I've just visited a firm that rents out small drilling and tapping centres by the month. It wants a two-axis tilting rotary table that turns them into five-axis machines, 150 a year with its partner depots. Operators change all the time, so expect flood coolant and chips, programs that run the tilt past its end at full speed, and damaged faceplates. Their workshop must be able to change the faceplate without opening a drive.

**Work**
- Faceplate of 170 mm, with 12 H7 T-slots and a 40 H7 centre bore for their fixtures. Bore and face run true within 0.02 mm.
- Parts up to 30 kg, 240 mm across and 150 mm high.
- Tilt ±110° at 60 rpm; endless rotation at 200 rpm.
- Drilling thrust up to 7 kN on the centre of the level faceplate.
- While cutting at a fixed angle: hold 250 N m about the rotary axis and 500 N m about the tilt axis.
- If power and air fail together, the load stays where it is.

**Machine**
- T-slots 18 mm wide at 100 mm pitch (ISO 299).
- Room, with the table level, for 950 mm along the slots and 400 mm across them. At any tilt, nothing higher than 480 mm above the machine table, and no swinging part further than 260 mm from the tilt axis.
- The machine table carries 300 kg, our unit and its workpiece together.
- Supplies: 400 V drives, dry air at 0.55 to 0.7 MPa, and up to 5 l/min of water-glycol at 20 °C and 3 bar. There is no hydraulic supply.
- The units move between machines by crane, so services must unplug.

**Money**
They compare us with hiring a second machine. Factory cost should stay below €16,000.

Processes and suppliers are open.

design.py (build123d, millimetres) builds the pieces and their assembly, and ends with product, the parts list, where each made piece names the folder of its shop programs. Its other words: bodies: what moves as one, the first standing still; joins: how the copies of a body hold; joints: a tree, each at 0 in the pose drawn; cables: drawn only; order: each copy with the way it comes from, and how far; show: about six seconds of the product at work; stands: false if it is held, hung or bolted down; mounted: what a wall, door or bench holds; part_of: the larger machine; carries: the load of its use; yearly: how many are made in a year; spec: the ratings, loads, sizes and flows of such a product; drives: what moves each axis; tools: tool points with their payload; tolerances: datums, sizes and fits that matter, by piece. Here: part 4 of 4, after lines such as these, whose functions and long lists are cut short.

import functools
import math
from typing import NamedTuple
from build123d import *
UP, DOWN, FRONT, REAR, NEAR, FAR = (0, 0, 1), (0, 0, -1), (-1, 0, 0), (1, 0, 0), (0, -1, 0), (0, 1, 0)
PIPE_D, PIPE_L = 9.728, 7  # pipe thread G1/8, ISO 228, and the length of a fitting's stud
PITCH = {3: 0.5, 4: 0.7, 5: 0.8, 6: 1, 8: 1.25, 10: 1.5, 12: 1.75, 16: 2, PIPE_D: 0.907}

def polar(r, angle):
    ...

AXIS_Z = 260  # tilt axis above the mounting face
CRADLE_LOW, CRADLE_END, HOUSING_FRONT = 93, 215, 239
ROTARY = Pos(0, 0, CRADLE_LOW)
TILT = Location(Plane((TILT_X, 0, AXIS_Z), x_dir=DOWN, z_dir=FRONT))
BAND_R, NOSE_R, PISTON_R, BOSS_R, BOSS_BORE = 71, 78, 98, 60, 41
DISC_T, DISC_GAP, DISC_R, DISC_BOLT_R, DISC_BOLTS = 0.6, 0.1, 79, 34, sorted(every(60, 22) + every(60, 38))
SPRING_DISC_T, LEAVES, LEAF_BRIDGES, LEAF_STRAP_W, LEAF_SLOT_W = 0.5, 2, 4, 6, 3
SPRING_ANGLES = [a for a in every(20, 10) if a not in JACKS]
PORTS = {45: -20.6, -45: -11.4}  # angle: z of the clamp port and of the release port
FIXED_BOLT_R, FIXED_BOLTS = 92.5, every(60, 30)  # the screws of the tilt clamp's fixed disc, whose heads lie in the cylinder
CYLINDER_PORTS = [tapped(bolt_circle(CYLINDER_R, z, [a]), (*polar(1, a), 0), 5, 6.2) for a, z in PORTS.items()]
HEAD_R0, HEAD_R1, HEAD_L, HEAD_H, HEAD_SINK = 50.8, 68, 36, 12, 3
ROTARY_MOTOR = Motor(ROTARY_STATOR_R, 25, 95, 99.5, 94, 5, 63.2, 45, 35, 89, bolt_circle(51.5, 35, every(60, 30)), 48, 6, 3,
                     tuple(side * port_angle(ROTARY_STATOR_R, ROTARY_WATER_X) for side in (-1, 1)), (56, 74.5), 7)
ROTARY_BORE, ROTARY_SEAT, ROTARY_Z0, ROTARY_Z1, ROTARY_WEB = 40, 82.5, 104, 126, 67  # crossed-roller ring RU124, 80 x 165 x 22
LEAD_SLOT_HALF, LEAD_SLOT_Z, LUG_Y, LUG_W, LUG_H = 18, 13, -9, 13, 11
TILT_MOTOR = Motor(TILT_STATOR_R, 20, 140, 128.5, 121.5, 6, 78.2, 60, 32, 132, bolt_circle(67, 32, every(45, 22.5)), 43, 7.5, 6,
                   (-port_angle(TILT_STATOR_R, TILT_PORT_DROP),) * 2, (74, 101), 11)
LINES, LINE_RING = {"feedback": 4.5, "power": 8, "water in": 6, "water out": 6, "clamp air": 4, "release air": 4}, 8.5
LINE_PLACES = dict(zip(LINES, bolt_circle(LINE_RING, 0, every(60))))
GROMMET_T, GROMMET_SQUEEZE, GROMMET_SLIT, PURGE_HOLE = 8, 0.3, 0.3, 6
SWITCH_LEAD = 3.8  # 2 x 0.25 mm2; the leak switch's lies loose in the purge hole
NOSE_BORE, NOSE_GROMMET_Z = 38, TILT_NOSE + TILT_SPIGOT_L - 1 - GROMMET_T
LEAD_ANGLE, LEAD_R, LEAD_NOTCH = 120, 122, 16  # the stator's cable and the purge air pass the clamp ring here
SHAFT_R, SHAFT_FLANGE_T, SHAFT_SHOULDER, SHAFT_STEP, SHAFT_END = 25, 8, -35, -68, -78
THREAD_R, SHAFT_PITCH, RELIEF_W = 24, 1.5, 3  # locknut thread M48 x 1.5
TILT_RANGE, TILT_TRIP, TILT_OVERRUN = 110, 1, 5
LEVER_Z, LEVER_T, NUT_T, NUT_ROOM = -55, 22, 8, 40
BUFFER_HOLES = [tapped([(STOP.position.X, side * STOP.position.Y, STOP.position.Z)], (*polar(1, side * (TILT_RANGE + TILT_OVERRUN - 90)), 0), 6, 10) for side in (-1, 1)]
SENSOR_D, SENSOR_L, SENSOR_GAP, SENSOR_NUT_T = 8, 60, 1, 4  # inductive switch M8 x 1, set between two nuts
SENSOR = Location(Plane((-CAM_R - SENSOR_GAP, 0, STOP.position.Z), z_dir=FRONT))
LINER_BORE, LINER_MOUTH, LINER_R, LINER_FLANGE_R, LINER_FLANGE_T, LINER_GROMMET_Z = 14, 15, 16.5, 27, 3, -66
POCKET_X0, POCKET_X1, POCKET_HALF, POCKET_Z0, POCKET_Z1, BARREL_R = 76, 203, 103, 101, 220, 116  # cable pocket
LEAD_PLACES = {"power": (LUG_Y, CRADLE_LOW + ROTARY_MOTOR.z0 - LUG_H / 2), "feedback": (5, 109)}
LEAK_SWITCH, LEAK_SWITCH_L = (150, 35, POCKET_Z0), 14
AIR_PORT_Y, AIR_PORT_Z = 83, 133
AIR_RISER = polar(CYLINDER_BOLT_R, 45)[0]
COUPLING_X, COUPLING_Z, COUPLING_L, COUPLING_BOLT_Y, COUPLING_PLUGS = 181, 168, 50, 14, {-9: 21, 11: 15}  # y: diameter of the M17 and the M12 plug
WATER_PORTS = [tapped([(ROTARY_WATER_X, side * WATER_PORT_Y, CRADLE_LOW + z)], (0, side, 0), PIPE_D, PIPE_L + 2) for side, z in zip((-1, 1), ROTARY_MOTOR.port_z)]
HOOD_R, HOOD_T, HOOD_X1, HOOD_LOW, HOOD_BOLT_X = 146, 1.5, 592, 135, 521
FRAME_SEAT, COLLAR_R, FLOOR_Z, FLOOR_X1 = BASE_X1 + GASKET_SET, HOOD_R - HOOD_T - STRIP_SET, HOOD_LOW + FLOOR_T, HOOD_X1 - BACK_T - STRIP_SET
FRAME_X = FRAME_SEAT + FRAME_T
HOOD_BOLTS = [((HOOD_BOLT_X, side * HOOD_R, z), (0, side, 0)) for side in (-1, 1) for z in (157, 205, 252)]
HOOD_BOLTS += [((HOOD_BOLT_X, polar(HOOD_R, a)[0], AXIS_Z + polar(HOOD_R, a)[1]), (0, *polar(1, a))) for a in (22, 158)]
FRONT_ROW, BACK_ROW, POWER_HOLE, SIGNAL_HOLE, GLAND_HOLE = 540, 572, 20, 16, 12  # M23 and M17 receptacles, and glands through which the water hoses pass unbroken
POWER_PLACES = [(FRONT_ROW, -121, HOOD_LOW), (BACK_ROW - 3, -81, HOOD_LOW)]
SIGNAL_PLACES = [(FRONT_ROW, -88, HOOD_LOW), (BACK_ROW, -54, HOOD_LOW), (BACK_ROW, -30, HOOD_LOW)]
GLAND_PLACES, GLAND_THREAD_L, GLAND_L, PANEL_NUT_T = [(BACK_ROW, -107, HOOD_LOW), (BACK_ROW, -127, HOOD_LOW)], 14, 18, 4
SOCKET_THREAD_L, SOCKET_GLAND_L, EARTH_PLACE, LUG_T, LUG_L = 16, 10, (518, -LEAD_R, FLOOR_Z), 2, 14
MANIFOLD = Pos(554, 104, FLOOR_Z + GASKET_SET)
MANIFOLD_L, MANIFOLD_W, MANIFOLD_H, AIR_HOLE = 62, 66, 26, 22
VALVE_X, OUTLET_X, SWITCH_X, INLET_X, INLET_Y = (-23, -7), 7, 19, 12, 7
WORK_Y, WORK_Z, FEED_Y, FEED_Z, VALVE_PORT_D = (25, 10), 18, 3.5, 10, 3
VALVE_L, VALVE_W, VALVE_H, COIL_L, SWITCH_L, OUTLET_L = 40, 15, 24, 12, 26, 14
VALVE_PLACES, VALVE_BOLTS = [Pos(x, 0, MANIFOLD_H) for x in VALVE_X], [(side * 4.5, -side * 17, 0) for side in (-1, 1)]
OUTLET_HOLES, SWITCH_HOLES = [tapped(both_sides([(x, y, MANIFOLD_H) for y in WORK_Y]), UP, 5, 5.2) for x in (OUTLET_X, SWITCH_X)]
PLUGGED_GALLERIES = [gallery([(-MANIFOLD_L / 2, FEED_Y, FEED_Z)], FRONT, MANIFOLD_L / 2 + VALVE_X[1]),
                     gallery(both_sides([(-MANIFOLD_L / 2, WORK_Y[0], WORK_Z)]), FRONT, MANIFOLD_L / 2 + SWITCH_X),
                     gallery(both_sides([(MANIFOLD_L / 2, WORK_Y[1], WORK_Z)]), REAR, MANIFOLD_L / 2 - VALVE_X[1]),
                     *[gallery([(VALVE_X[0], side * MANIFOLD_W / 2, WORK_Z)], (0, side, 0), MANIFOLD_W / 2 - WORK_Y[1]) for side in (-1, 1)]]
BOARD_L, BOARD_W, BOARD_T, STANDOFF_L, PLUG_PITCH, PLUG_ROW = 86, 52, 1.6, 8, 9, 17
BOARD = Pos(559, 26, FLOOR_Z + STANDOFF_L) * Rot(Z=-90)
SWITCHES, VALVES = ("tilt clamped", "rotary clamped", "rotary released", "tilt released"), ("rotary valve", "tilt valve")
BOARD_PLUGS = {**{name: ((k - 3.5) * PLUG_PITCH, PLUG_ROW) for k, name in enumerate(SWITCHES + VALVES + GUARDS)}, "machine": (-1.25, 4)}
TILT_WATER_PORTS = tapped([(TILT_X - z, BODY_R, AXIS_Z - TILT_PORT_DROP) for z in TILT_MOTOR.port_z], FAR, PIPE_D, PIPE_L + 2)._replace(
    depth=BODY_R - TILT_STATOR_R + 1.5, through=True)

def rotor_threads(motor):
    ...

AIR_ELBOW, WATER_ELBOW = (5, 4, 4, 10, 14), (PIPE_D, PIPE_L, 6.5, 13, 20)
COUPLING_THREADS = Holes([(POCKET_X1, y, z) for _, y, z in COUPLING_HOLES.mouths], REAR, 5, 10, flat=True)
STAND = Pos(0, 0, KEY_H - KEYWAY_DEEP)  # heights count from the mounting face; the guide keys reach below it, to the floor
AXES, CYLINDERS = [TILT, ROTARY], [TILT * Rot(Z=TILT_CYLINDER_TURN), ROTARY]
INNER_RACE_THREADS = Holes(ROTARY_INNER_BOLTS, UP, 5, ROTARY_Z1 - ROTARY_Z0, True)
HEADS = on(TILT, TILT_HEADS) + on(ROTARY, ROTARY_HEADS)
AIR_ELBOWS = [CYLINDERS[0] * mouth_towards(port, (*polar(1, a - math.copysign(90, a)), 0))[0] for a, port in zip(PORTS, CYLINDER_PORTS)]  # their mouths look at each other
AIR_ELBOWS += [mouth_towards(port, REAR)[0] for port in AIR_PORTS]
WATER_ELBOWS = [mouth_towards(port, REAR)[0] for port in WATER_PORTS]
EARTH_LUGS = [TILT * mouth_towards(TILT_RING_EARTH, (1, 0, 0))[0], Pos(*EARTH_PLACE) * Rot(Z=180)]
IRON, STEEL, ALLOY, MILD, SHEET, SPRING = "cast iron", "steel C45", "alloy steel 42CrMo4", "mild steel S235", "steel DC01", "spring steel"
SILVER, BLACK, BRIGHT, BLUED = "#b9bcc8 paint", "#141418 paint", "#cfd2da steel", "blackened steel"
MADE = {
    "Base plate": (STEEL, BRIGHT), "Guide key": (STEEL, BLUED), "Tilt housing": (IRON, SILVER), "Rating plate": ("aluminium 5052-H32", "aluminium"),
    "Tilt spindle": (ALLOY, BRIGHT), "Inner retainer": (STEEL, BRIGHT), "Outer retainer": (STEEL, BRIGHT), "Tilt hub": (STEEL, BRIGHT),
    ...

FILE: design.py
CAP_SCREWS = {
    "Key screw": "M6x12", "Foot screw": "M16x45", "Rear foot screw": "M12x30", "Inner retainer screw": "M6x20", "Outer retainer screw": "M5x12",
    "Tilt stator screw": "M6x18", "Tilt rotor screw": "M6x16", "Hub screw": "M8x30", "Tilt clamp ring screw": "M6x30", "Rear shaft screw": "M5x20",
    "Cylinder screw": "M6x25", "Spring disc screw": "M4x8", "Rear plate screw": "M6x30", "Scale screw": "M3x14", "Tilt head screw": "M3x14",
    "Rotary head screw": "M3x12", "Buffer screw": "M6x12", "Cradle screw": "M10x40", "Seal ring screw": "M5x40", "Spindle screw": "M5x20",
    "Rotary stator screw": "M5x16", "Rotary rotor screw": "M5x16", "Rotary clamp ring screw": "M5x35", "Disc hub screw": "M5x16", "Bottom cover screw": "M6x16",
    "Faceplate screw": "M8x25", "Arm screw": "M10x30", "Journal screw": "M6x20", "Post screw": "M10x50", "End screw": "M8x18", "Cap screw": "M5x20",
    "Cover flange screw": "M5x12", "Manifold screw": "M5x16", "Valve screw": "M3x30", "Board screw": "M3x6", "Earth screw": "M4x6",
    "Fixed disc screw": "M5x10", "Stop screw": "M8x50", "Liner screw": "M4x6", "Coupling screw": "M5x20"}
BLACK_PARTS = {"Housing plug": "ISO4026 M8x6", "Cradle plug": "ISO4026 M8x6", "Port plug": "ISO4026 M5x5", "Grease plug": "ISO4026 M6x6", "Post washer": "ISO7089 M10",
               "Release plug": "ISO4026 M8x8", "Gallery plug": "ISO4026 M5x5"}
BRIGHT_PARTS = {
    "Side cover screw": "ISO7380 M4x10", "Pointer screw": "ISO7380 M4x10", "Hood screw": "ISO7380 M4x8", "Insert screw": "ISO10642 M4x10",
    "Foot dowel": "ISO2338 12x32", "Flange dowel": "ISO2338 10x24", "Hub dowel": "ISO2338 6x16", "Faceplate dowel": "ISO2338 6x16", "Shaft dowel": "ISO2338 6x35",
    "Arm dowel": "ISO2338 8x30", "Post dowel": "ISO2338 10x40", "Stop dowel": "ISO2338 8x50", "Switch nut": "ISO4035 M8x1"}
O_RINGS = {"Port ring": "4x1.5", "Nose ring": "150x3", "Piston ring": "190x3", "Boss ring": "114x3", "Cover ring": "192x2", "Insert ring": "36x2", "Cap ring": "76x2",
           "Flange ring": "86x2", "Retainer ring": "186x2", "Deck ring": "161x2", "Faceplate ring": "46x2", "Cylinder ring": "202x1.5", "Tilt jacket ring": "206x2",
           "Rotary jacket ring": "172x2"}


def unit(name, material, finish, grams, threads=()):
    return {"bought": name, "material": material, "finish": finish, "grams": grams, **({"threads": list(threads)} if threads else {})}


def thread(male, d, z0, z1, pitch=None):
    return {"male": male, "d": d, "pitch": pitch or PITCH[d], "from": [0, 0, z0], "to": [0, 0, z1]}


def tapped_holes(*groups):
    return [{"male": False, "d": h.d, "pitch": PITCH[h.d], "from": list(p), "to": list(Vector(p) - Vector(h.way) * h.depth)} for h in groups for p in h.mouths]


RACE, FKM = "bearing steel 100Cr6", "rubber FKM"
TILT_DRIVE = "water-cooled frameless torque motor 210 x 120, 400 V, 150 N m at 9 A, 280 N m at 19 A, with PTC"
ROTARY_DRIVE = "water-cooled frameless torque motor 176 x 70, 400 V, 45 N m at 4 A, 110 N m at 11 A, with PTC"
UNITS = {
    "Tilt stator": unit(TILT_DRIVE, "steel", "#3a3d44 paint", 13500),
    "Tilt rotor": unit(TILT_DRIVE, "steel", "#55585f paint", 5600, tapped_holes(rotor_threads(TILT_MOTOR))),
    "Rotary stator": unit(ROTARY_DRIVE, "steel", "#3a3d44 paint", 5600),
    "Rotary rotor": unit(ROTARY_DRIVE, "steel", "#55585f paint", 2300, tapped_holes(rotor_threads(ROTARY_MOTOR))),
    "Tilt bearing inner ring": unit("sealed crossed roller bearing RB13025UU, 130 x 190 x 25", RACE, BRIGHT, 1300),
    "Tilt bearing outer ring": unit("sealed crossed roller bearing RB13025UU, 130 x 190 x 25", RACE, BRIGHT, 1500),
    "Rotary bearing inner ring": unit("sealed crossed roller bearing RU124XUU, 80 x 165 x 22", RACE, BRIGHT, 1100, tapped_holes(INNER_RACE_THREADS)),
    "Rotary bearing outer ring": unit("sealed crossed roller bearing RU124XUU, 80 x 165 x 22", RACE, BRIGHT, 1500),
    "Tail bearing inner ring": unit("cylindrical roller bearing NU208, 40 x 80 x 18", RACE, BRIGHT, 100),
    "Tail bearing outer ring": unit("cylindrical roller bearing NU208, 40 x 80 x 18", RACE, BRIGHT, 280),
    "Flange seal": unit("radial shaft seal 160 x 180 x 10", FKM, "black rubber", 75),
    "Table seal": unit("radial shaft seal 110 x 130 x 8", FKM, "black rubber", 45),
    "Grease seal": unit("grease seal 80 x 95 x 5, without spring", FKM, "black rubber", 15),
    "Flange wiper": unit("V-ring VL-160", FKM, "black rubber", 30),
    "Tail wiper": unit("V-ring VA-50", FKM, "black rubber", 8),
    "Rear seal": unit("radial shaft seal 55 x 72 x 8", FKM, "black rubber", 20),
    "Tail seal": unit("radial shaft seal 50 x 65 x 8", FKM, "black rubber", 16),
    "Ring scale": unit("absolute encoder ring scale 100 x 80 x 10", "stainless steel 304", "stainless steel", 200),
    "Read head": unit("absolute encoder read head, 26 bit, 5 V 0.25 A", "aluminium 6061-T6", "#20242c paint", 20),
    "Shaft key": unit("parallel key DIN 6885 B 14 x 9 x 22", STEEL, BRIGHT, 22),
    "Locknut": unit("slotted locknut M48 x 1.5 with locking insert", STEEL, BLUED, 110, [thread(False, 2 * THREAD_R, 0, -NUT_T, SHAFT_PITCH)]),
    "Stop buffer": unit("profile damper 40 x 35, 65 J in a stroke of 16, for an M6 screw", "TPE", "#26262a plastic", 30),
    "Overtravel switch": unit("inductive switch M8 x 1 x 60, flush, range 2, two-wire, opens at metal, 24 V 0.1 A", "stainless steel 303", "stainless steel", 20,
                              [thread(True, SENSOR_D, 0, SENSOR_L, 1)]),
    "Leak switch": unit("leak switch on an M5 stud, two-wire, opens when its foot is wet, 24 V 0.1 A", "stainless steel 303", "stainless steel", 12, [thread(True, 5, 0, -7)]),
    "Drain valve": unit("one-way drain and relief valve G1/8, bore 4, opens at 2 kPa", "brass C360", "nickel", 10, [thread(True, PIPE_D, 0, -PIPE_L)]),
    "Weep valve": unit("one-way relief fitting M6, opens at 5 kPa", "stainless steel 303", "stainless steel", 3, [thread(True, 6, 0, -6)]),
    "Bleed valve": unit("sunk bleed valve M10, opened by a hexagon key", "stainless steel 303", BLUED, 6, [thread(True, 10, 0, -12)]),
    "Hood seal": unit("self-adhesive closed-cell NBR sponge strip, 3 thick", "foam", "black rubber", 10),
    "Hood spacer": unit("spacer 4.3 x 7 x 2", "stainless steel 304", "stainless steel", 0.4),
    "Bonded washer": unit("self-centring bonded sealing washer M5, 5.7 x 9 x 1, with NBR lip", "stainless steel 304", "stainless steel", 0.3),
    "Grease nipple": unit("grease nipple DIN 71412 A M6", "stainless steel 303", "stainless steel", 3, [thread(True, 6, 0, -5.5)]),
    "Water coupling": unit("shut-off coupling G1/8 for 8 mm hose", "brass C360", "nickel", 22, [thread(True, PIPE_D, 0, -PIPE_L)]),
    "Water elbow": unit("banjo elbow G1/8 with compression nut and sleeve for 6 mm water hose", "brass C360", "nickel", 22, [thread(True, PIPE_D, 0, -PIPE_L)]),
    "Hose gland": unit("gland M12 x 1.5 with long thread and sealing ring, for 4 to 7 mm", "brass C360", "nickel", 16, [thread(True, GLAND_HOLE, 0, -GLAND_THREAD_L, 1.5)]),
    "Hose gland nut": unit("panel nut M12 x 1.5", "brass C360", "nickel", 3, [thread(False, GLAND_HOLE, 0, PANEL_NUT_T, 1.5)]),
    "Harness coupling": unit("keyed M17 power (630 V 14 A) and M12 signal connectors on a foot", "zinc", "nickel", 130, tapped_holes(COUPLING_THREADS)),
    "Earth lug": unit("ring terminal M4 for 4 mm2, with toothed washer", "copper", "tin", 2),
    "Drive rivet": unit("knurled drive rivet 2 x 5", "stainless steel 304", "stainless steel", 0.2),
    "Air elbow": unit("swivel push-in elbow M5 for 4 mm tube", "brass C360", "nickel", 8, [thread(True, 5, 0, -4)]),
    "Air outlet": unit("straight push-in fitting M5 for 4 mm tube", "brass C360", "nickel", 4, [thread(True, 5, 0, -4)]),
    "Purge orifice": unit("fixed orifice 0.3 with filter, M5, 5 l/min at 0.6 MPa", "brass C360", "nickel", 4, [thread(True, 5, 0, -4)]),
    "Clamp valve": unit("base-ported 4/2 solenoid valve 24 V 1 W, spring return, 0.7 MPa", "aluminium 6061-T6", "#d8d8d2 plastic", 50),
    "Pressure switch": unit("pressure switch M5, adjustable 0.1 to 0.6 MPa, 24 V 0.1 A", "brass C360", "brass", 25, [thread(True, 5, 0, -4)]),
    "Air inlet": unit("quick-coupling plug R1/4, nominal 7.2, in an adaptor G1/8 to Rc1/4 with sealing ring", "brass C360", "nickel", 45, [thread(True, PIPE_D, 0, -PIPE_L)]),
    "Silencer": unit("sintered silencer G1/8", "brass C360", "brass", 12, [thread(True, PIPE_D, 0, -PIPE_L)]),
    "Standoff": unit("hexagon standoff M3 x 8, male and female", "brass C360", "brass", 1.5, [thread(True, 3, 0, -4), thread(False, 3, STANDOFF_L, 2)]),
    "Power socket": unit("M23 power receptacle, 8 pins, 630 V 30 A, with gasket and cable clamp", "zinc", "nickel", 55, [thread(True, POWER_HOLE, 0, -SOCKET_THREAD_L, 1.5)]),
    "Power socket nut": unit("panel nut M20 x 1.5", "brass C360", "nickel", 6, [thread(False, POWER_HOLE, 0, 4, 1.5)]),
    "Signal socket": unit("M17 signal receptacle, 12 pins, 60 V 3 A, with gasket and cable clamp", "zinc", "nickel", 30, [thread(True, SIGNAL_HOLE, 0, -SOCKET_THREAD_L, 1.5)]),
    "Signal socket nut": unit("panel nut M16 x 1.5", "brass C360", "nickel", 4, [thread(False, SIGNAL_HOLE, 0, 4, 1.5)])}

BODIES = {"frame": [], "cradle": [], "table": []}


def put(body, way, travel, name, count=1, first=1, **more):
    """A step of the assembly; its copies are booked to their body."""
    names = [f"{name}-{k}" for k in range(first, first + count)]
    BODIES[body] += names
    return {"put": names, **({"from": list(way), "travel": travel} if way else {}), **more}


def start(body, name, first=1):
    return put(body, None, 0, name, first=first)


def bearing(name, fixed, moving, way, travel):
    step = put(fixed, way, travel, f"{name} bearing outer ring")
    return {**step, "put": step["put"] + put(moving, way, travel, f"{name} bearing inner ring")["put"]}


def group(name, way, travel, *steps):
    return [{"group": name, "steps": list(steps)}, {"put": [f"@{name}"], "from": list(way), "travel": travel}]


def stretched(body, name, first=1):
    return put(body, None, 0, name, first=first, in_place="opened")


def clamp_steps(body, k, out, cover, cover_steps=()):
    """The air clamp of axis k, which goes in from out; jack screws hold the sprung piston back until its cover is screwed on."""
    back, springs = tuple(-v for v in out), len(SPRING_ANGLES)
    return [
        *group(f"cylinder {k}", out, 100, start(body, "Clamp cylinder", k), put(body, back, 10, "Cylinder ring", 1, k), put(body, back, 10, "Port ring", 2, 2 * k - 1)),
        put(body, out, 100, "Cylinder screw", 8, 8 * k - 7),
        *group(f"piston unit {k}", out, 100, start(body, cover), *cover_steps, stretched(body, "Boss ring", k), stretched(body, "Cover ring", k),
               put(body, back, 25, "Clamp spring", springs, springs * (k - 1) + 1),
               *group(f"piston {k}", back, 40, start(body, "Piston", k), stretched(body, "Nose ring", k), stretched(body, "Piston ring", k)),
               *[put(body, back, 20, "Spring disc", 1, LEAVES * k - leaf) for leaf in reversed(range(LEAVES))],
               put(body, back, 20, "Inner backing ring", 1, k), put(body, back, 20, "Outer backing ring", 1, k),
               put(body, back, 25, "Spring disc screw", 12, 12 * k - 11)),
        put(body, out, 70, f"{cover} screw", 6), put(body, out, 20, "Release plug", 3, 3 * k - 2)]


def stator_steps(body, axis, out, travel):
    """A stator goes in after its rotor: its seat takes it before it meets the magnets, and guides it all the way over them."""
    return [*group(f"{axis.lower()} stator", out, travel, start(body, f"{axis} stator"), *[stretched(body, f"{axis} jacket ring", k) for k in (1, 2)]),
            put(body, out, 55, f"{axis} stator screw", 4)]


def world_way(frame, way):
    return [round(v, 4) for v in (frame * Pos(*way)).position - frame.position]


ORDER = [
    start("frame", "Base plate"), put("frame", DOWN, 20, "Guide key", 2), put("frame", DOWN, 25, "Key screw", 2),
    *group("housing", UP, 40, start("frame", "Tilt housing"), put("frame", DOWN, 130, "Drain valve"), put("frame", UP, 30, "Bleed valve")),
    put("frame", DOWN, 50, "Rear foot screw", 2), put("frame", None, 0, "Foot screw", 2, path=[[0, 0, 52], [-60, 0, 0]]), put("frame", DOWN, 50, "Foot dowel", 2),
    put("frame", FRONT, 20, "Housing plug", 2), put("frame", NEAR, 50, "Rating plate"), put("frame", NEAR, 50, "Drive rivet", 4),
    put("frame", FAR, 60, "Water coupling", 2), put("frame", FAR, 60, "Grease nipple"),
    *group("tilt spindle", FRONT, 240, start("cradle", "Tilt spindle"), stretched("cradle", "Flange ring"), put("cradle", FRONT, 25, "Flange dowel"), put("cradle", REAR, 20, "Hub dowel"),
           bearing("Tilt", "frame", "cradle", REAR, 220), put("cradle", REAR, 200, "Inner retainer"), put("cradle", REAR, 210, "Inner retainer screw", 8)),
    *group("flange seal", FRONT, 60, start("frame", "Outer retainer"), stretched("frame", "Retainer ring"), put("frame", REAR, 20, "Flange seal")),
    put("frame", FRONT, 50, "Outer retainer screw", 12), put("cradle", FRONT, 40, "Flange wiper"),
    *group("tilt rotor", REAR, 150, start("cradle", "Tilt rotor"), put("cradle", REAR, 20, "Tilt hub"), put("cradle", REAR, 40, "Tilt rotor screw", 8),
           put("cradle", REAR, 40, "Shaft dowel", 2)),
    put("cradle", REAR, 60, "Hub screw", 6), *stator_steps("frame", "Tilt", REAR, 160),
    put("frame", REAR, 40, "Tilt clamp ring"), put("frame", REAR, 45, "Tilt clamp ring screw", 8), put("frame", REAR, 20, "Earth lug"), put("frame", REAR, 20, "Earth screw"),
    put("cradle", REAR, 20, "Disc shim"), put("cradle", REAR, 20, "Brake disc"), put("frame", REAR, 20, "Fixed disc"), put("frame", REAR, 25, "Fixed disc screw", len(FIXED_BOLTS)),
    put("cradle", REAR, 20, "Disc spacer"), put("cradle", REAR, 20, "Brake disc", first=2),
    put("cradle", REAR, 25, "Rear shaft"), put("cradle", REAR, 100, "Rear shaft screw", len(DISC_BOLTS)),
    *clamp_steps("frame", 1, REAR, "Rear plate", [put("frame", REAR, 20, "Rear seal"), put("frame", REAR, 20, "Stop dowel", 2)]),
    *[put("frame", world_way(CYLINDERS[0], port.way), 20, "Air elbow", first=k + 1) for k, port in enumerate(CYLINDER_PORTS)],
    *group("tilt scale", REAR, 50, start("cradle", "Scale carrier"), put("cradle", REAR, 20, "Ring scale"), put("cradle", REAR, 25, "Scale screw", 6)),
    put("frame", REAR, 45, "Read head", 2), put("frame", REAR, 50, "Tilt head screw", 4),
    put("cradle", REAR, 45, "Shaft key", 2), put("cradle", REAR, 40, "Stop lever"), put("cradle", REAR, 20, "Locknut"),
    *group("stop block", REAR, 50, start("frame", "Stop block"),
           *[put("frame", world_way(TILT, hole.way), 45, name, first=k + 1) for k, hole in enumerate(BUFFER_HOLES) for name in ("Stop buffer", "Buffer screw")],
           put("frame", UP, 60, "Overtravel switch"), put("frame", UP, 20, "Switch nut"), put("frame", DOWN, 25, "Switch nut", first=2)),
    put("frame", REAR, 20, "Liner bracket"), put("frame", REAR, 60, "Stop screw", 2),
    *group("liner", REAR, 110, start("frame", "Cable liner"), put("frame", REAR, 25, "Liner grommet")), put("frame", REAR, 20, "Liner screw", 2),
    put("cradle", FRONT, 20, "Nose grommet"),
    *group("cradle", FRONT, 40, start("cradle", "Cradle"), put("cradle", NEAR, 30, "Cradle plug", 5), put("cradle", UP, 150, "Cradle plug", first=6),
           *[put("cradle", way, 50, name, first=first + k) for k, way in enumerate((NEAR, FAR)) for name, first in (("Air elbow", 3), ("Water elbow", 1))],
           put("cradle", FAR, 20, "Weep valve", 3), put("cradle", DOWN, 20, "Drain valve", first=2), put("cradle", None, 0, "Leak switch", path=[[0, 0, 40], [0, 110, 0]]),
           put("cradle", FAR, 20, "Grease nipple", first=2), put("cradle", None, 0, "Harness coupling", path=[[-15, 0, 0], [0, -150, 0]]),
           put("cradle", REAR, 20, "Bonded washer", 2, 21), put("cradle", REAR, 30, "Coupling screw", 2), put("cradle", UP, 180, "Grease seal"), bearing("Rotary", "cradle", "table", UP, 180),
           *group("table seal", UP, 150, start("cradle", "Seal ring"), stretched("cradle", "Deck ring"), put("cradle", DOWN, 20, "Table seal")),
           put("cradle", UP, 150, "Bonded washer", 10), put("cradle", UP, 180, "Seal ring screw", 10),
           *group("rotary spindle", UP, 250, start("table", "Rotary spindle"), stretched("table", "Faceplate ring"), put("table", DOWN, 20, "Hub dowel", first=2), put("table", UP, 20, "Faceplate dowel")),
           put("table", UP, 150, "Bonded washer", 10, 11), put("table", UP, 160, "Spindle screw", 10),
           *group("rotary rotor", DOWN, 110, start("table", "Rotary rotor"), put("table", DOWN, 20, "Rotary hub"), put("table", DOWN, 45, "Rotary rotor screw", 6),
                  put("table", DOWN, 25, "Ring scale", first=2), put("table", DOWN, 30, "Scale screw", 6, 7)),
           put("table", DOWN, 60, "Hub screw", 6, 7), *stator_steps("cradle", "Rotary", DOWN, 110),
           *group("rotary clamp ring", DOWN, 40, start("cradle", "Rotary clamp ring"), put("cradle", UP, 25, "Read head", 2, 3), put("cradle", UP, 25, "Rotary head screw", 4)),
           put("cradle", DOWN, 55, "Rotary clamp ring screw", 8), put("table", DOWN, 20, "Disc shim", first=2), put("table", DOWN, 20, "Brake disc", first=3), put("table", DOWN, 20, "Disc hub"),
           put("table", DOWN, 30, "Disc hub screw", len(DISC_BOLTS)), *clamp_steps("cradle", 2, DOWN, "Bottom cover"),
           put("cradle", DOWN, 20, "Drain valve", first=3), put("cradle", None, 0, "Lead grommet", path=[[25, 0, 0], [0, 0, 40], [0, -160, 0]]),
           *[put("cradle", port.way, 60, "Port plug", first=k + 1) for k, port in enumerate(CYLINDER_PORTS)]),
    put("cradle", FRONT, 400, "Cradle screw", 6),
    *group("tail arm", FRONT, 40, start("cradle", "Tail arm"), put("cradle", FRONT, 20, "Tail journal"), put("cradle", REAR, 35, "Journal screw", 4)),
    put("cradle", FRONT, 130, "Arm screw", 3), put("cradle", FRONT, 130, "Arm dowel", 2), put("cradle", FRONT, 70, "Tail wiper"),
    put("frame", UP, 30, "Tail spacer"), put("frame", FRONT, 90, "Tail post"), put("frame", UP, 280, "Post washer", 4), put("frame", UP, 320, "Post screw", 4),
    put("frame", DOWN, 60, "Post dowel", 2), put("frame", UP, 15, "Grease plug"),
    *group("tail sleeve", FRONT, 75, start("frame", "Tail sleeve"), put("frame", FRONT, 75, "Tail seal")), bearing("Tail", "frame", "cradle", FRONT, 50),
    put("cradle", FRONT, 30, "End washer"), put("cradle", FRONT, 40, "End screw"),
    *group("tail cap", FRONT, 30, start("frame", "Tail cap"), stretched("frame", "Cap ring")), put("frame", FRONT, 35, "Cap screw", 8),
    put("table", UP, 150, "Faceplate"), put("table", UP, 150, "Faceplate screw", 8),
    *group("centre insert", UP, 130, start("table", "Centre insert"), stretched("table", "Insert ring")), put("table", UP, 130, "Insert screw", 4),
    put("cradle", NEAR, 50, "Index pointer"), put("cradle", UP, 140, "Pointer screw"),
    put("frame", REAR, 100, "Cover gasket"),
    *group("cover frame", REAR, 100, start("frame", "Cover flange"), put("frame", REAR, 20, "Connector plate"), put("frame", REAR, 120, "Cover collar"),
           put("frame", REAR, 90, "Hood seal"), *[put("frame", way, 20, "Hood spacer", first=k + 1) for k, (_, way) in enumerate(HOOD_BOLTS)],
           put("frame", UP, 20, "Earth lug", first=2), put("frame", UP, 20, "Earth screw", first=2),
           *[step for name, count in (("Power socket", 2), ("Signal socket", 3))
             for step in (put("frame", DOWN, 45, name, count), put("frame", UP, 35, f"{name} nut", count))],
           put("frame", UP, 25, "Hose gland", 2), put("frame", DOWN, 15, "Hose gland nut", 2),
           put("frame", DOWN, 20, "Drain valve", 2, 4), put("frame", UP, 20, "Manifold gasket"),
           *group("manifold", UP, 40, start("frame", "Valve manifold"),
                  *[put("frame", way, 15, "Gallery plug", first=k + 1) for k, way in enumerate(holes.way for holes in PLUGGED_GALLERIES for _ in holes.mouths)],
                  put("frame", FRONT, 15, "Purge orifice"), put("frame", UP, 20, "Air outlet", 4), put("frame", UP, 30, "Pressure switch", 4),
                  put("frame", UP, 30, "Clamp valve", 2), put("frame", UP, 45, "Valve screw", 4), put("frame", DOWN, 30, "Silencer")),
           put("frame", DOWN, 35, "Manifold screw", 4), put("frame", DOWN, 30, "Air inlet"),
           put("frame", UP, 20, "Standoff", 4), put("frame", UP, 20, "Junction board"), put("frame", UP, 20, "Board screw", 4)),
    put("frame", REAR, 130, "Cover flange screw", 8),
    *group("hood", REAR, 120, start("frame", "Hood"), put("frame", REAR, 20, "Hood back")),
    *[put("frame", way, 30, "Hood screw", first=k + 1) for k, (_, way) in enumerate(HOOD_BOLTS)],
    *[step for k, way in enumerate((NEAR, FAR)) for step in (put("cradle", way, 55, "Side gasket", first=k + 1), put("cradle", way, 55, "Side cover", first=k + 1),
                                                             put("cradle", way, 60, "Side cover screw", 12, 12 * k + 1))]]

PRESSED = [("Flange seal-1", "Outer retainer-1"), ("Table seal-1", "Seal ring-1"), ("Rear seal-1", "Rear plate-1"), ("Tail seal-1", "Tail sleeve-1"),
           ("Grease seal-1", "Cradle-1"), ("Flange wiper-1", "Tilt spindle-1"), ("Tail wiper-1", "Tail journal-1"), ("Lead grommet-1", "Cradle-1"),
           ("Flange dowel-1", "Tilt spindle-1"), ("Hub dowel-1", "Tilt spindle-1"), ("Hub dowel-2", "Rotary spindle-1"), ("Faceplate dowel-1", "Rotary spindle-1"),
           *[(f"Foot dowel-{k}", "Base plate-1") for k in (1, 2)], *[(f"Arm dowel-{k}", "Cradle-1") for k in (1, 2)],
           *[(f"{name} dowel-{k}", holder) for name, holder in (("Shaft", "Tilt hub-1"), ("Stop", "Rear plate-1"), ("Post", "Base plate-1")) for k in (1, 2)],
           ("Scale carrier-1", "Rear shaft-1"), ("Nose grommet-1", "Tilt spindle-1"), ("Liner grommet-1", "Cable liner-1"), *[(f"Drive rivet-{k}", "Tilt housing-1") for k in range(1, 5)]]
WELDED = [("Cover collar-1", "Cover flange-1"), ("Connector plate-1", "Cover flange-1"), ("Cover collar-1", "Connector plate-1"), ("Hood back-1", "Hood-1")]  # TIG


def standing(*point):
    return [round(v, 1) for v in place(STAND, *point)]


def place(frame, *point):
    return tuple((frame * Pos(*point)).position)


def laid(corners, bend):
    """The points of a line that runs from corner to corner in arcs, each with its direction; a fourth number is a corner's own radius."""
    ways = [(Vector(b[:3]) - Vector(a[:3])).normalized() for a, b in zip(corners, corners[1:])]
    points = [(Vector(corners[0]), ways[0])]
    for (x, y, z, *own), before, after in zip(corners[1:], ways, ways[1:]):
        corner, r, half = Vector(x, y, z), own[0] if own else bend, math.radians(before.get_angle(after)) / 2
        middle = [(corner + (after - before).normalized() * r * (1 / math.cos(half) - 1), (before + after).normalized())] * (half > 0.4)
        points += [(corner - before * r * math.tan(half), before), *middle, (corner + after * r * math.tan(half), after)]
    points.append((Vector(corners[-1]), ways[-1]))
    return [here for here, after in zip(points, points[1:]) if (after[0] - here[0]).length > 1] + points[-1:]


def cable(d, finish, on_cradle, on_frame, bend=3.5):
    """A line by its corners, in bends of so many diameters; from the cradle to the frame it twists along the bore of the tilt spindle."""
    return {"d": d, "finish": finish, "through": [[body, [round(v, 2) for v in place(STAND, *point)], [round(v, 3) + 0 for v in way]]
                                                  for body, corners in (("cradle", on_cradle), ("frame", on_frame)) if corners for point, way in laid(corners, bend * d)]}


def through_spindle(name, finish, on_cradle, riser_x, exit_x, on_frame):
    """Up the cradle's chimney at riser_x, through both grommets, and round a corner at exit_x."""
    (front, y, z), (rear, _, _) = [place(TILT, *LINE_PLACES.get(name, (0, 0))[:2], end) for end in (NOSE_GROMMET_Z, LINER_GROMMET_Z)]
    bend = front - GROMMET_T - 1 - riser_x
    return cable(LINES.get(name, SWITCH_LEAD), finish, [*on_cradle, (riser_x, y, z, bend), (front, y, z)], [(rear, y, z), (exit_x, y, z), *on_frame])


def down_to(end, height):
    return [(*end[:2], height), end]


def into_socket(mouth, height):
    return down_to((*mouth[:2], HOOD_LOW + SOCKET_THREAD_L + SOCKET_GLAND_L), height)


def through_gland(k, height):
    return down_to((*GLAND_PLACES[k][:2], FLOOR_Z - GLAND_THREAD_L), height)


def into_outlet(axis, side, height):
    return down_to(place(MANIFOLD, OUTLET_X, side * WORK_Y[axis], MANIFOLD_H + OUTLET_L), height)


def into_board(name, height):
    return down_to(place(BOARD, *BOARD_PLUGS[name], BOARD_T + 7), height)


def out_of(fitting, sizes, length):
    """From an elbow's mouth, and straight on."""
    return [place(fitting, sizes[4] + step, 0, sizes[3]) for step in (0, length)]


def out_of_head(head, side, length):
    return [place(head, HEAD_MIDDLE, side * (HEAD_L / 2 + step), HEAD_LEAD_Z) for step in (0, length)]


def head_link(first, second):
    """Half round the scale, from one head to the other."""
    (start, one), (end, other) = out_of_head(first, 1, HEAD_LINK), out_of_head(second, -1, HEAD_LINK)
    return [start, (*one, HEAD_LINK), (*other, HEAD_LINK), end]


POWER, SIGNAL, WIRE, EARTH, TUBE, HOSE = "#e8701a rubber", "#2e8b4a rubber", "grey rubber", "green-yellow rubber", "#2f6fd0 plastic", "#1c1c20 plastic"
LUG_Z, HEAD_MIDDLE, HEAD_LEAD_Z, HEAD_LINK = LEAD_PLACES["power"][1], 58, 7, 43
GLAND = place(TILT, *polar(LEAD_R, LEAD_ANGLE), TILT_MOTOR.z0 - 8)
CLAMP, RELEASE = -1, 1  # the sides of the manifold; a valve without current feeds the clamp chamber
SWITCH_TOPS = sorted((place(MANIFOLD, x, y, z + SWITCH_L) for x, y, z in SWITCH_HOLES.mouths), key=lambda p: p[1])
COILS = [place(MANIFOLD * p, 0, (VALVE_L + COIL_L) / 2, VALVE_H) for p in VALVE_PLACES]
EARTH_ENDS = [place(lug, LUG_L, 0, 2.25) for lug in EARTH_LUGS]
(POWER_LOW, POWER_TOP), (SIGNAL_LOW, SIGNAL_TOP) = [[(COUPLING_X, y, COUPLING_Z + end * COUPLING_L / 2) for end in (-1, 1)] for y in COUPLING_PLUGS]

WATER_WAYS = [[tuple(Vector(p) - Vector(port.way) * (PIPE_L + 2)) for port in ports for p in port.mouths] for ports in ([TILT_WATER_PORTS], WATER_PORTS)]

# The drivers, their fuses, the stop circuit and the chiller are in the machine's cabinet; every lead ends at a keyed receptacle under the hood
#   400 V 3-phase, tilt servo driver, limited to 150 N m at 9 A: M23 receptacle 1 -> 4 x 1.5 + 2 x 0.25 mm2 -> tilt stator, its earth and its PTC
#   400 V 3-phase, rotary servo driver, 4 A (11 A peak): M23 receptacle 2 -> 4 x 1 + 2 x 0.25 mm2 -> coupling in the cradle -> rotary stator, its earth and its PTC
#   Earth: the power cables' cores reach the receptacles' shells, housing and cradle; a 4 mm2 lead joins the hood's floor to the housing
#   5 V 0.5 A from each driver: M17 receptacle 1 -> tilt read heads; receptacle 2 -> coupling -> rotary read heads. The two heads of an axis are chained
#     on one serial line, and the driver takes their mean
#   24 V 0.5 A from the machine's PLC: M17 receptacle 3 -> junction board (fuse, diodes, service lamps) -> four pressure switches, each on 2 x 0.25 mm2 -> PLC inputs
#   24 V from two sourcing outputs of the PLC, behind the stop circuit: receptacle 3 -> junction board -> two release valves, 1 W each on 2 x 0.25 mm2, whose other ends
#     lie on the earthed 0 V, so that an earth fault closes a clamp
#   24 V from the junction board -> overtravel switch and leak switch, each on 2 x 0.25 mm2 -> receptacle 3. Both open to trip, as does a broken lead. The overtravel
#     switch lies in the stop circuit, and takes the tilt drive's torque off at once (STO) and drops the valves; the leak switch stops both drives and the chiller's pump
#   Air, dry, 0.55 to 0.7 MPa: inlet -> manifold -> valves -> clamp and release chambers. Each clamp line has a switch that closes at 0.45 MPa and each
#     release line one at 0.5; with neither closed the air has failed
#   Purge: an orifice bleeds 5 l/min from the supply into hood, motors and cradle. One-way valves at their five lowest points hold them 2 kPa over the outside
#     and blow out any water; if an air tube bursts they hold them under 5 kPa, which is 350 N on the hood's back
#   Water-glycol with inhibitor, 20 C, 3 bar: couplings on the housing -> tilt stator, 3 l/min, vented by the bleed valve on top when it is filled.
#     Shut-off couplings on two hose tails just outside the hood -> unbroken through the hood's glands -> rotary stator, 1.2 l/min; the hoses are drawn
#     from the glands on
#   The machine's emergency stop brakes both drives, drops both valves, which clamps, and then takes the torque off (STO)
# The seven lines from the cradle are torsion grade, for 360 degrees a metre. Plugs on the board and the valves are left out
CABLES = [
    cable(9, POWER, [], [GLAND, (FRONT_ROW, *GLAND[1:]), *into_socket(POWER_PLACES[0], 200)]),
    cable(8, POWER, [*[(x, y, LUG_Z) for x, y in ((ROTARY_MOTOR.r, LUG_Y), (138, LUG_Y), (138, -78), (194, -78), POWER_LOW[:2])], POWER_LOW], [], 3.1),
    through_spindle("power", POWER, [POWER_TOP], COUPLING_X, 585, into_socket(POWER_PLACES[1], 195)),
    cable(4.5, SIGNAL, head_link(*HEADS[2:]), []),
    cable(4.5, SIGNAL, [*out_of_head(HEADS[2], -1, 10), (140, *LEAD_PLACES["feedback"]), (*SIGNAL_LOW[:2], 112), SIGNAL_LOW], []),
    through_spindle("feedback", SIGNAL, [SIGNAL_TOP, (*SIGNAL_TOP[:2], 198), (COUPLING_X, 0, 220)], COUPLING_X, 574, into_socket(SIGNAL_PLACES[1], 195)),
    cable(4.5, SIGNAL, [], head_link(*HEADS[:2])),
    cable(4.5, SIGNAL, [], [*out_of_head(HEADS[0], -1, 58), *into_socket(SIGNAL_PLACES[0], 176)]),
    cable(4, WIRE, [], [*into_board("machine", 180)[::-1], *into_socket(SIGNAL_PLACES[2], 180)]),
    *[cable(SWITCH_LEAD, WIRE, [], [*down_to(top, z)[::-1], *into_board(name, z)], bend)
      for top, name, z, bend in zip(SWITCH_TOPS, SWITCHES, (208, 213, 218, 223), (2.8, 3.5, 3.5, 3.5))],
    *[cable(SWITCH_LEAD, WIRE, [], [*down_to(coil, z)[::-1], (581, 116, z), *into_board(name, z)]) for coil, name, z in zip(COILS[::-1], VALVES, (228, 233))],
    cable(SWITCH_LEAD, WIRE, [], [*[place(TILT * SENSOR, 0, 0, SENSOR_L + step) for step in (0, 15)], (585, 25, 380), (585, 25, 280), *into_board("overtravel", 200)]),
    through_spindle("leak", WIRE, [*down_to((*LEAK_SWITCH[:2], POCKET_Z0 + LEAK_SWITCH_L), 140)[::-1], (165, 2, 188), (176.5, 0, 212)], 176.5, 583, into_board("leak", 200)),
    cable(4, EARTH, [], [EARTH_ENDS[0], (*EARTH_ENDS[0][:2], 240), (FRAME_X + 2, *EARTH_ENDS[1][1:]), EARTH_ENDS[1]]),
    cable(4, TUBE, [], [*out_of(AIR_ELBOWS[0], AIR_ELBOW, 24), (540, 108, 206), *into_outlet(0, CLAMP, 201)]),
    cable(4, TUBE, [], [*out_of(AIR_ELBOWS[1], AIR_ELBOW, 30), (520, 127, 285), *into_outlet(0, RELEASE, 250)]),
    through_spindle("clamp air", TUBE, [*out_of(AIR_ELBOWS[3], AIR_ELBOW, 50), (188, 50, 190), (188, 7.4, 222)], 188, 572, into_outlet(1, CLAMP, 262)),
    through_spindle("release air", TUBE, [*out_of(AIR_ELBOWS[2], AIR_ELBOW, 50), (193, -50, 185), (193, 7.4, 215)], 193, 577, [(577, 80, 252), *into_outlet(1, RELEASE, 245)]),
    through_spindle("water in", HOSE, [*out_of(WATER_ELBOWS[0], WATER_ELBOW, 40), (168, -7.4, 205)], 172, 578, through_gland(0, 262)),
    through_spindle("water out", HOSE, [*out_of(WATER_ELBOWS[1], WATER_ELBOW, 40), (168, 0, 212)], 172, 584, through_gland(1, 272))]

product = {
    "name": "Two-axis direct-drive tilting rotary table, 170 mm",
    "yearly": 150,
    "pieces": {**{name: {"folder": name.lower().replace(" ", "_"), "material": material, "finish": finish} for name, (material, finish) in MADE.items()},
               **{name: {"bought": f"ISO4762 {size}", "finish": BLUED} for name, size in CAP_SCREWS.items()},
               **{name: {"bought": part, "finish": BLUED} for name, part in BLACK_PARTS.items()},
               **{name: {"bought": part} for name, part in BRIGHT_PARTS.items()},
               **{name: {"bought": f"ORING {size}", "material": "rubber NBR"} for name, size in O_RINGS.items()}, **UNITS},
    "bodies": BODIES,
    "joins": [[*pair, "press"] for pair in PRESSED] + [[*pair, "weld"] for pair in WELDED] + [["Hood seal-1", "Cover collar-1", "glue"]],
    "joints": [{"name": "tilt", "type": "hinge", "on": "frame", "moves": "cradle", "at": standing(HOUSING_FRONT, 0, AXIS_Z), "axis": list(REAR), "range": [-TILT_RANGE, TILT_RANGE]},
               {"name": "rotary", "type": "hinge", "on": "cradle", "moves": "table", "at": standing(0, 0, CRADLE_LOW + ROTARY_Z1), "axis": list(UP)}],
    "drives": [{"joint": "tilt", "by": ["Tilt stator-1", "Tilt rotor-1"], "rated": 150, "peak": 150, "speed": 360, "brake": True},
               {"joint": "rotary", "by": ["Rotary stator-1", "Rotary rotor-1"], "rated": 45, "peak": 110, "speed": 1200, "brake": True}],
    "tools": [{"on": "Faceplate-1", "at": standing(0, 0, AXIS_Z), "payload_kg": 30}],
    "tolerances": {"together": [["Base plate", "Tilt housing"], ["Tilt hub", "Rear shaft"], ["Tail arm", "Cradle"],
                                ["Base plate", "Tail spacer"], ["Tail spacer", "Tail post"], ["Base plate", "Tail post"]]},
    "cables": CABLES,
    "order": ORDER,
    "show": [{"move": {"rotary": 90}, "seconds": 0.8}, {"move": {"tilt": 90, "rotary": 180}, "seconds": 1.4}, {"move": {"rotary": 450}, "seconds": 1.2},
             {"move": {"tilt": -TILT_RANGE, "rotary": 630}, "seconds": 2}, {"move": {"tilt": 0, "rotary": 720}, "seconds": 1.2}],
    "stands": False,
    "mounted": ["Base plate-1"],
    "part_of": "vertical machining centre",
    "carries": [{"on": ["Faceplate-1"], "newtons": 300}],
    "spec": {"grams": 237000,
             "size": [842, 328, 429], "volts": 400,
             "flows": [*[{"of": "air", "bar": 7, "bore": 2.5, "in": standing(AIR_RISER, side * AIR_RISER, AIR_PORT_Z - 4), "out": standing(*place(ROTARY, *polar(PISTON_R + 1, a), z))}
                         for side, (a, z) in zip((1, -1), PORTS.items())],
                       *[{"of": "water-glycol coolant with inhibitor", "bar": 3, "bore": 2.5, "in": standing(*inlet), "out": standing(*outlet)} for inlet, outlet in WATER_WAYS]],
             "loads": [{"on": "Faceplate-1", "newtons": 7000, "way": list(DOWN), "at": standing(0, 0, AXIS_Z)}, *[{"in": f"Clamp cylinder-{k}", "bar": 7} for k in (1, 2)]]},
}
product["pieces"]["Rear shaft"]["threads"] = [thread(True, 2 * THREAD_R, SHAFT_STEP - RELIEF_W, SHAFT_END, SHAFT_PITCH)]
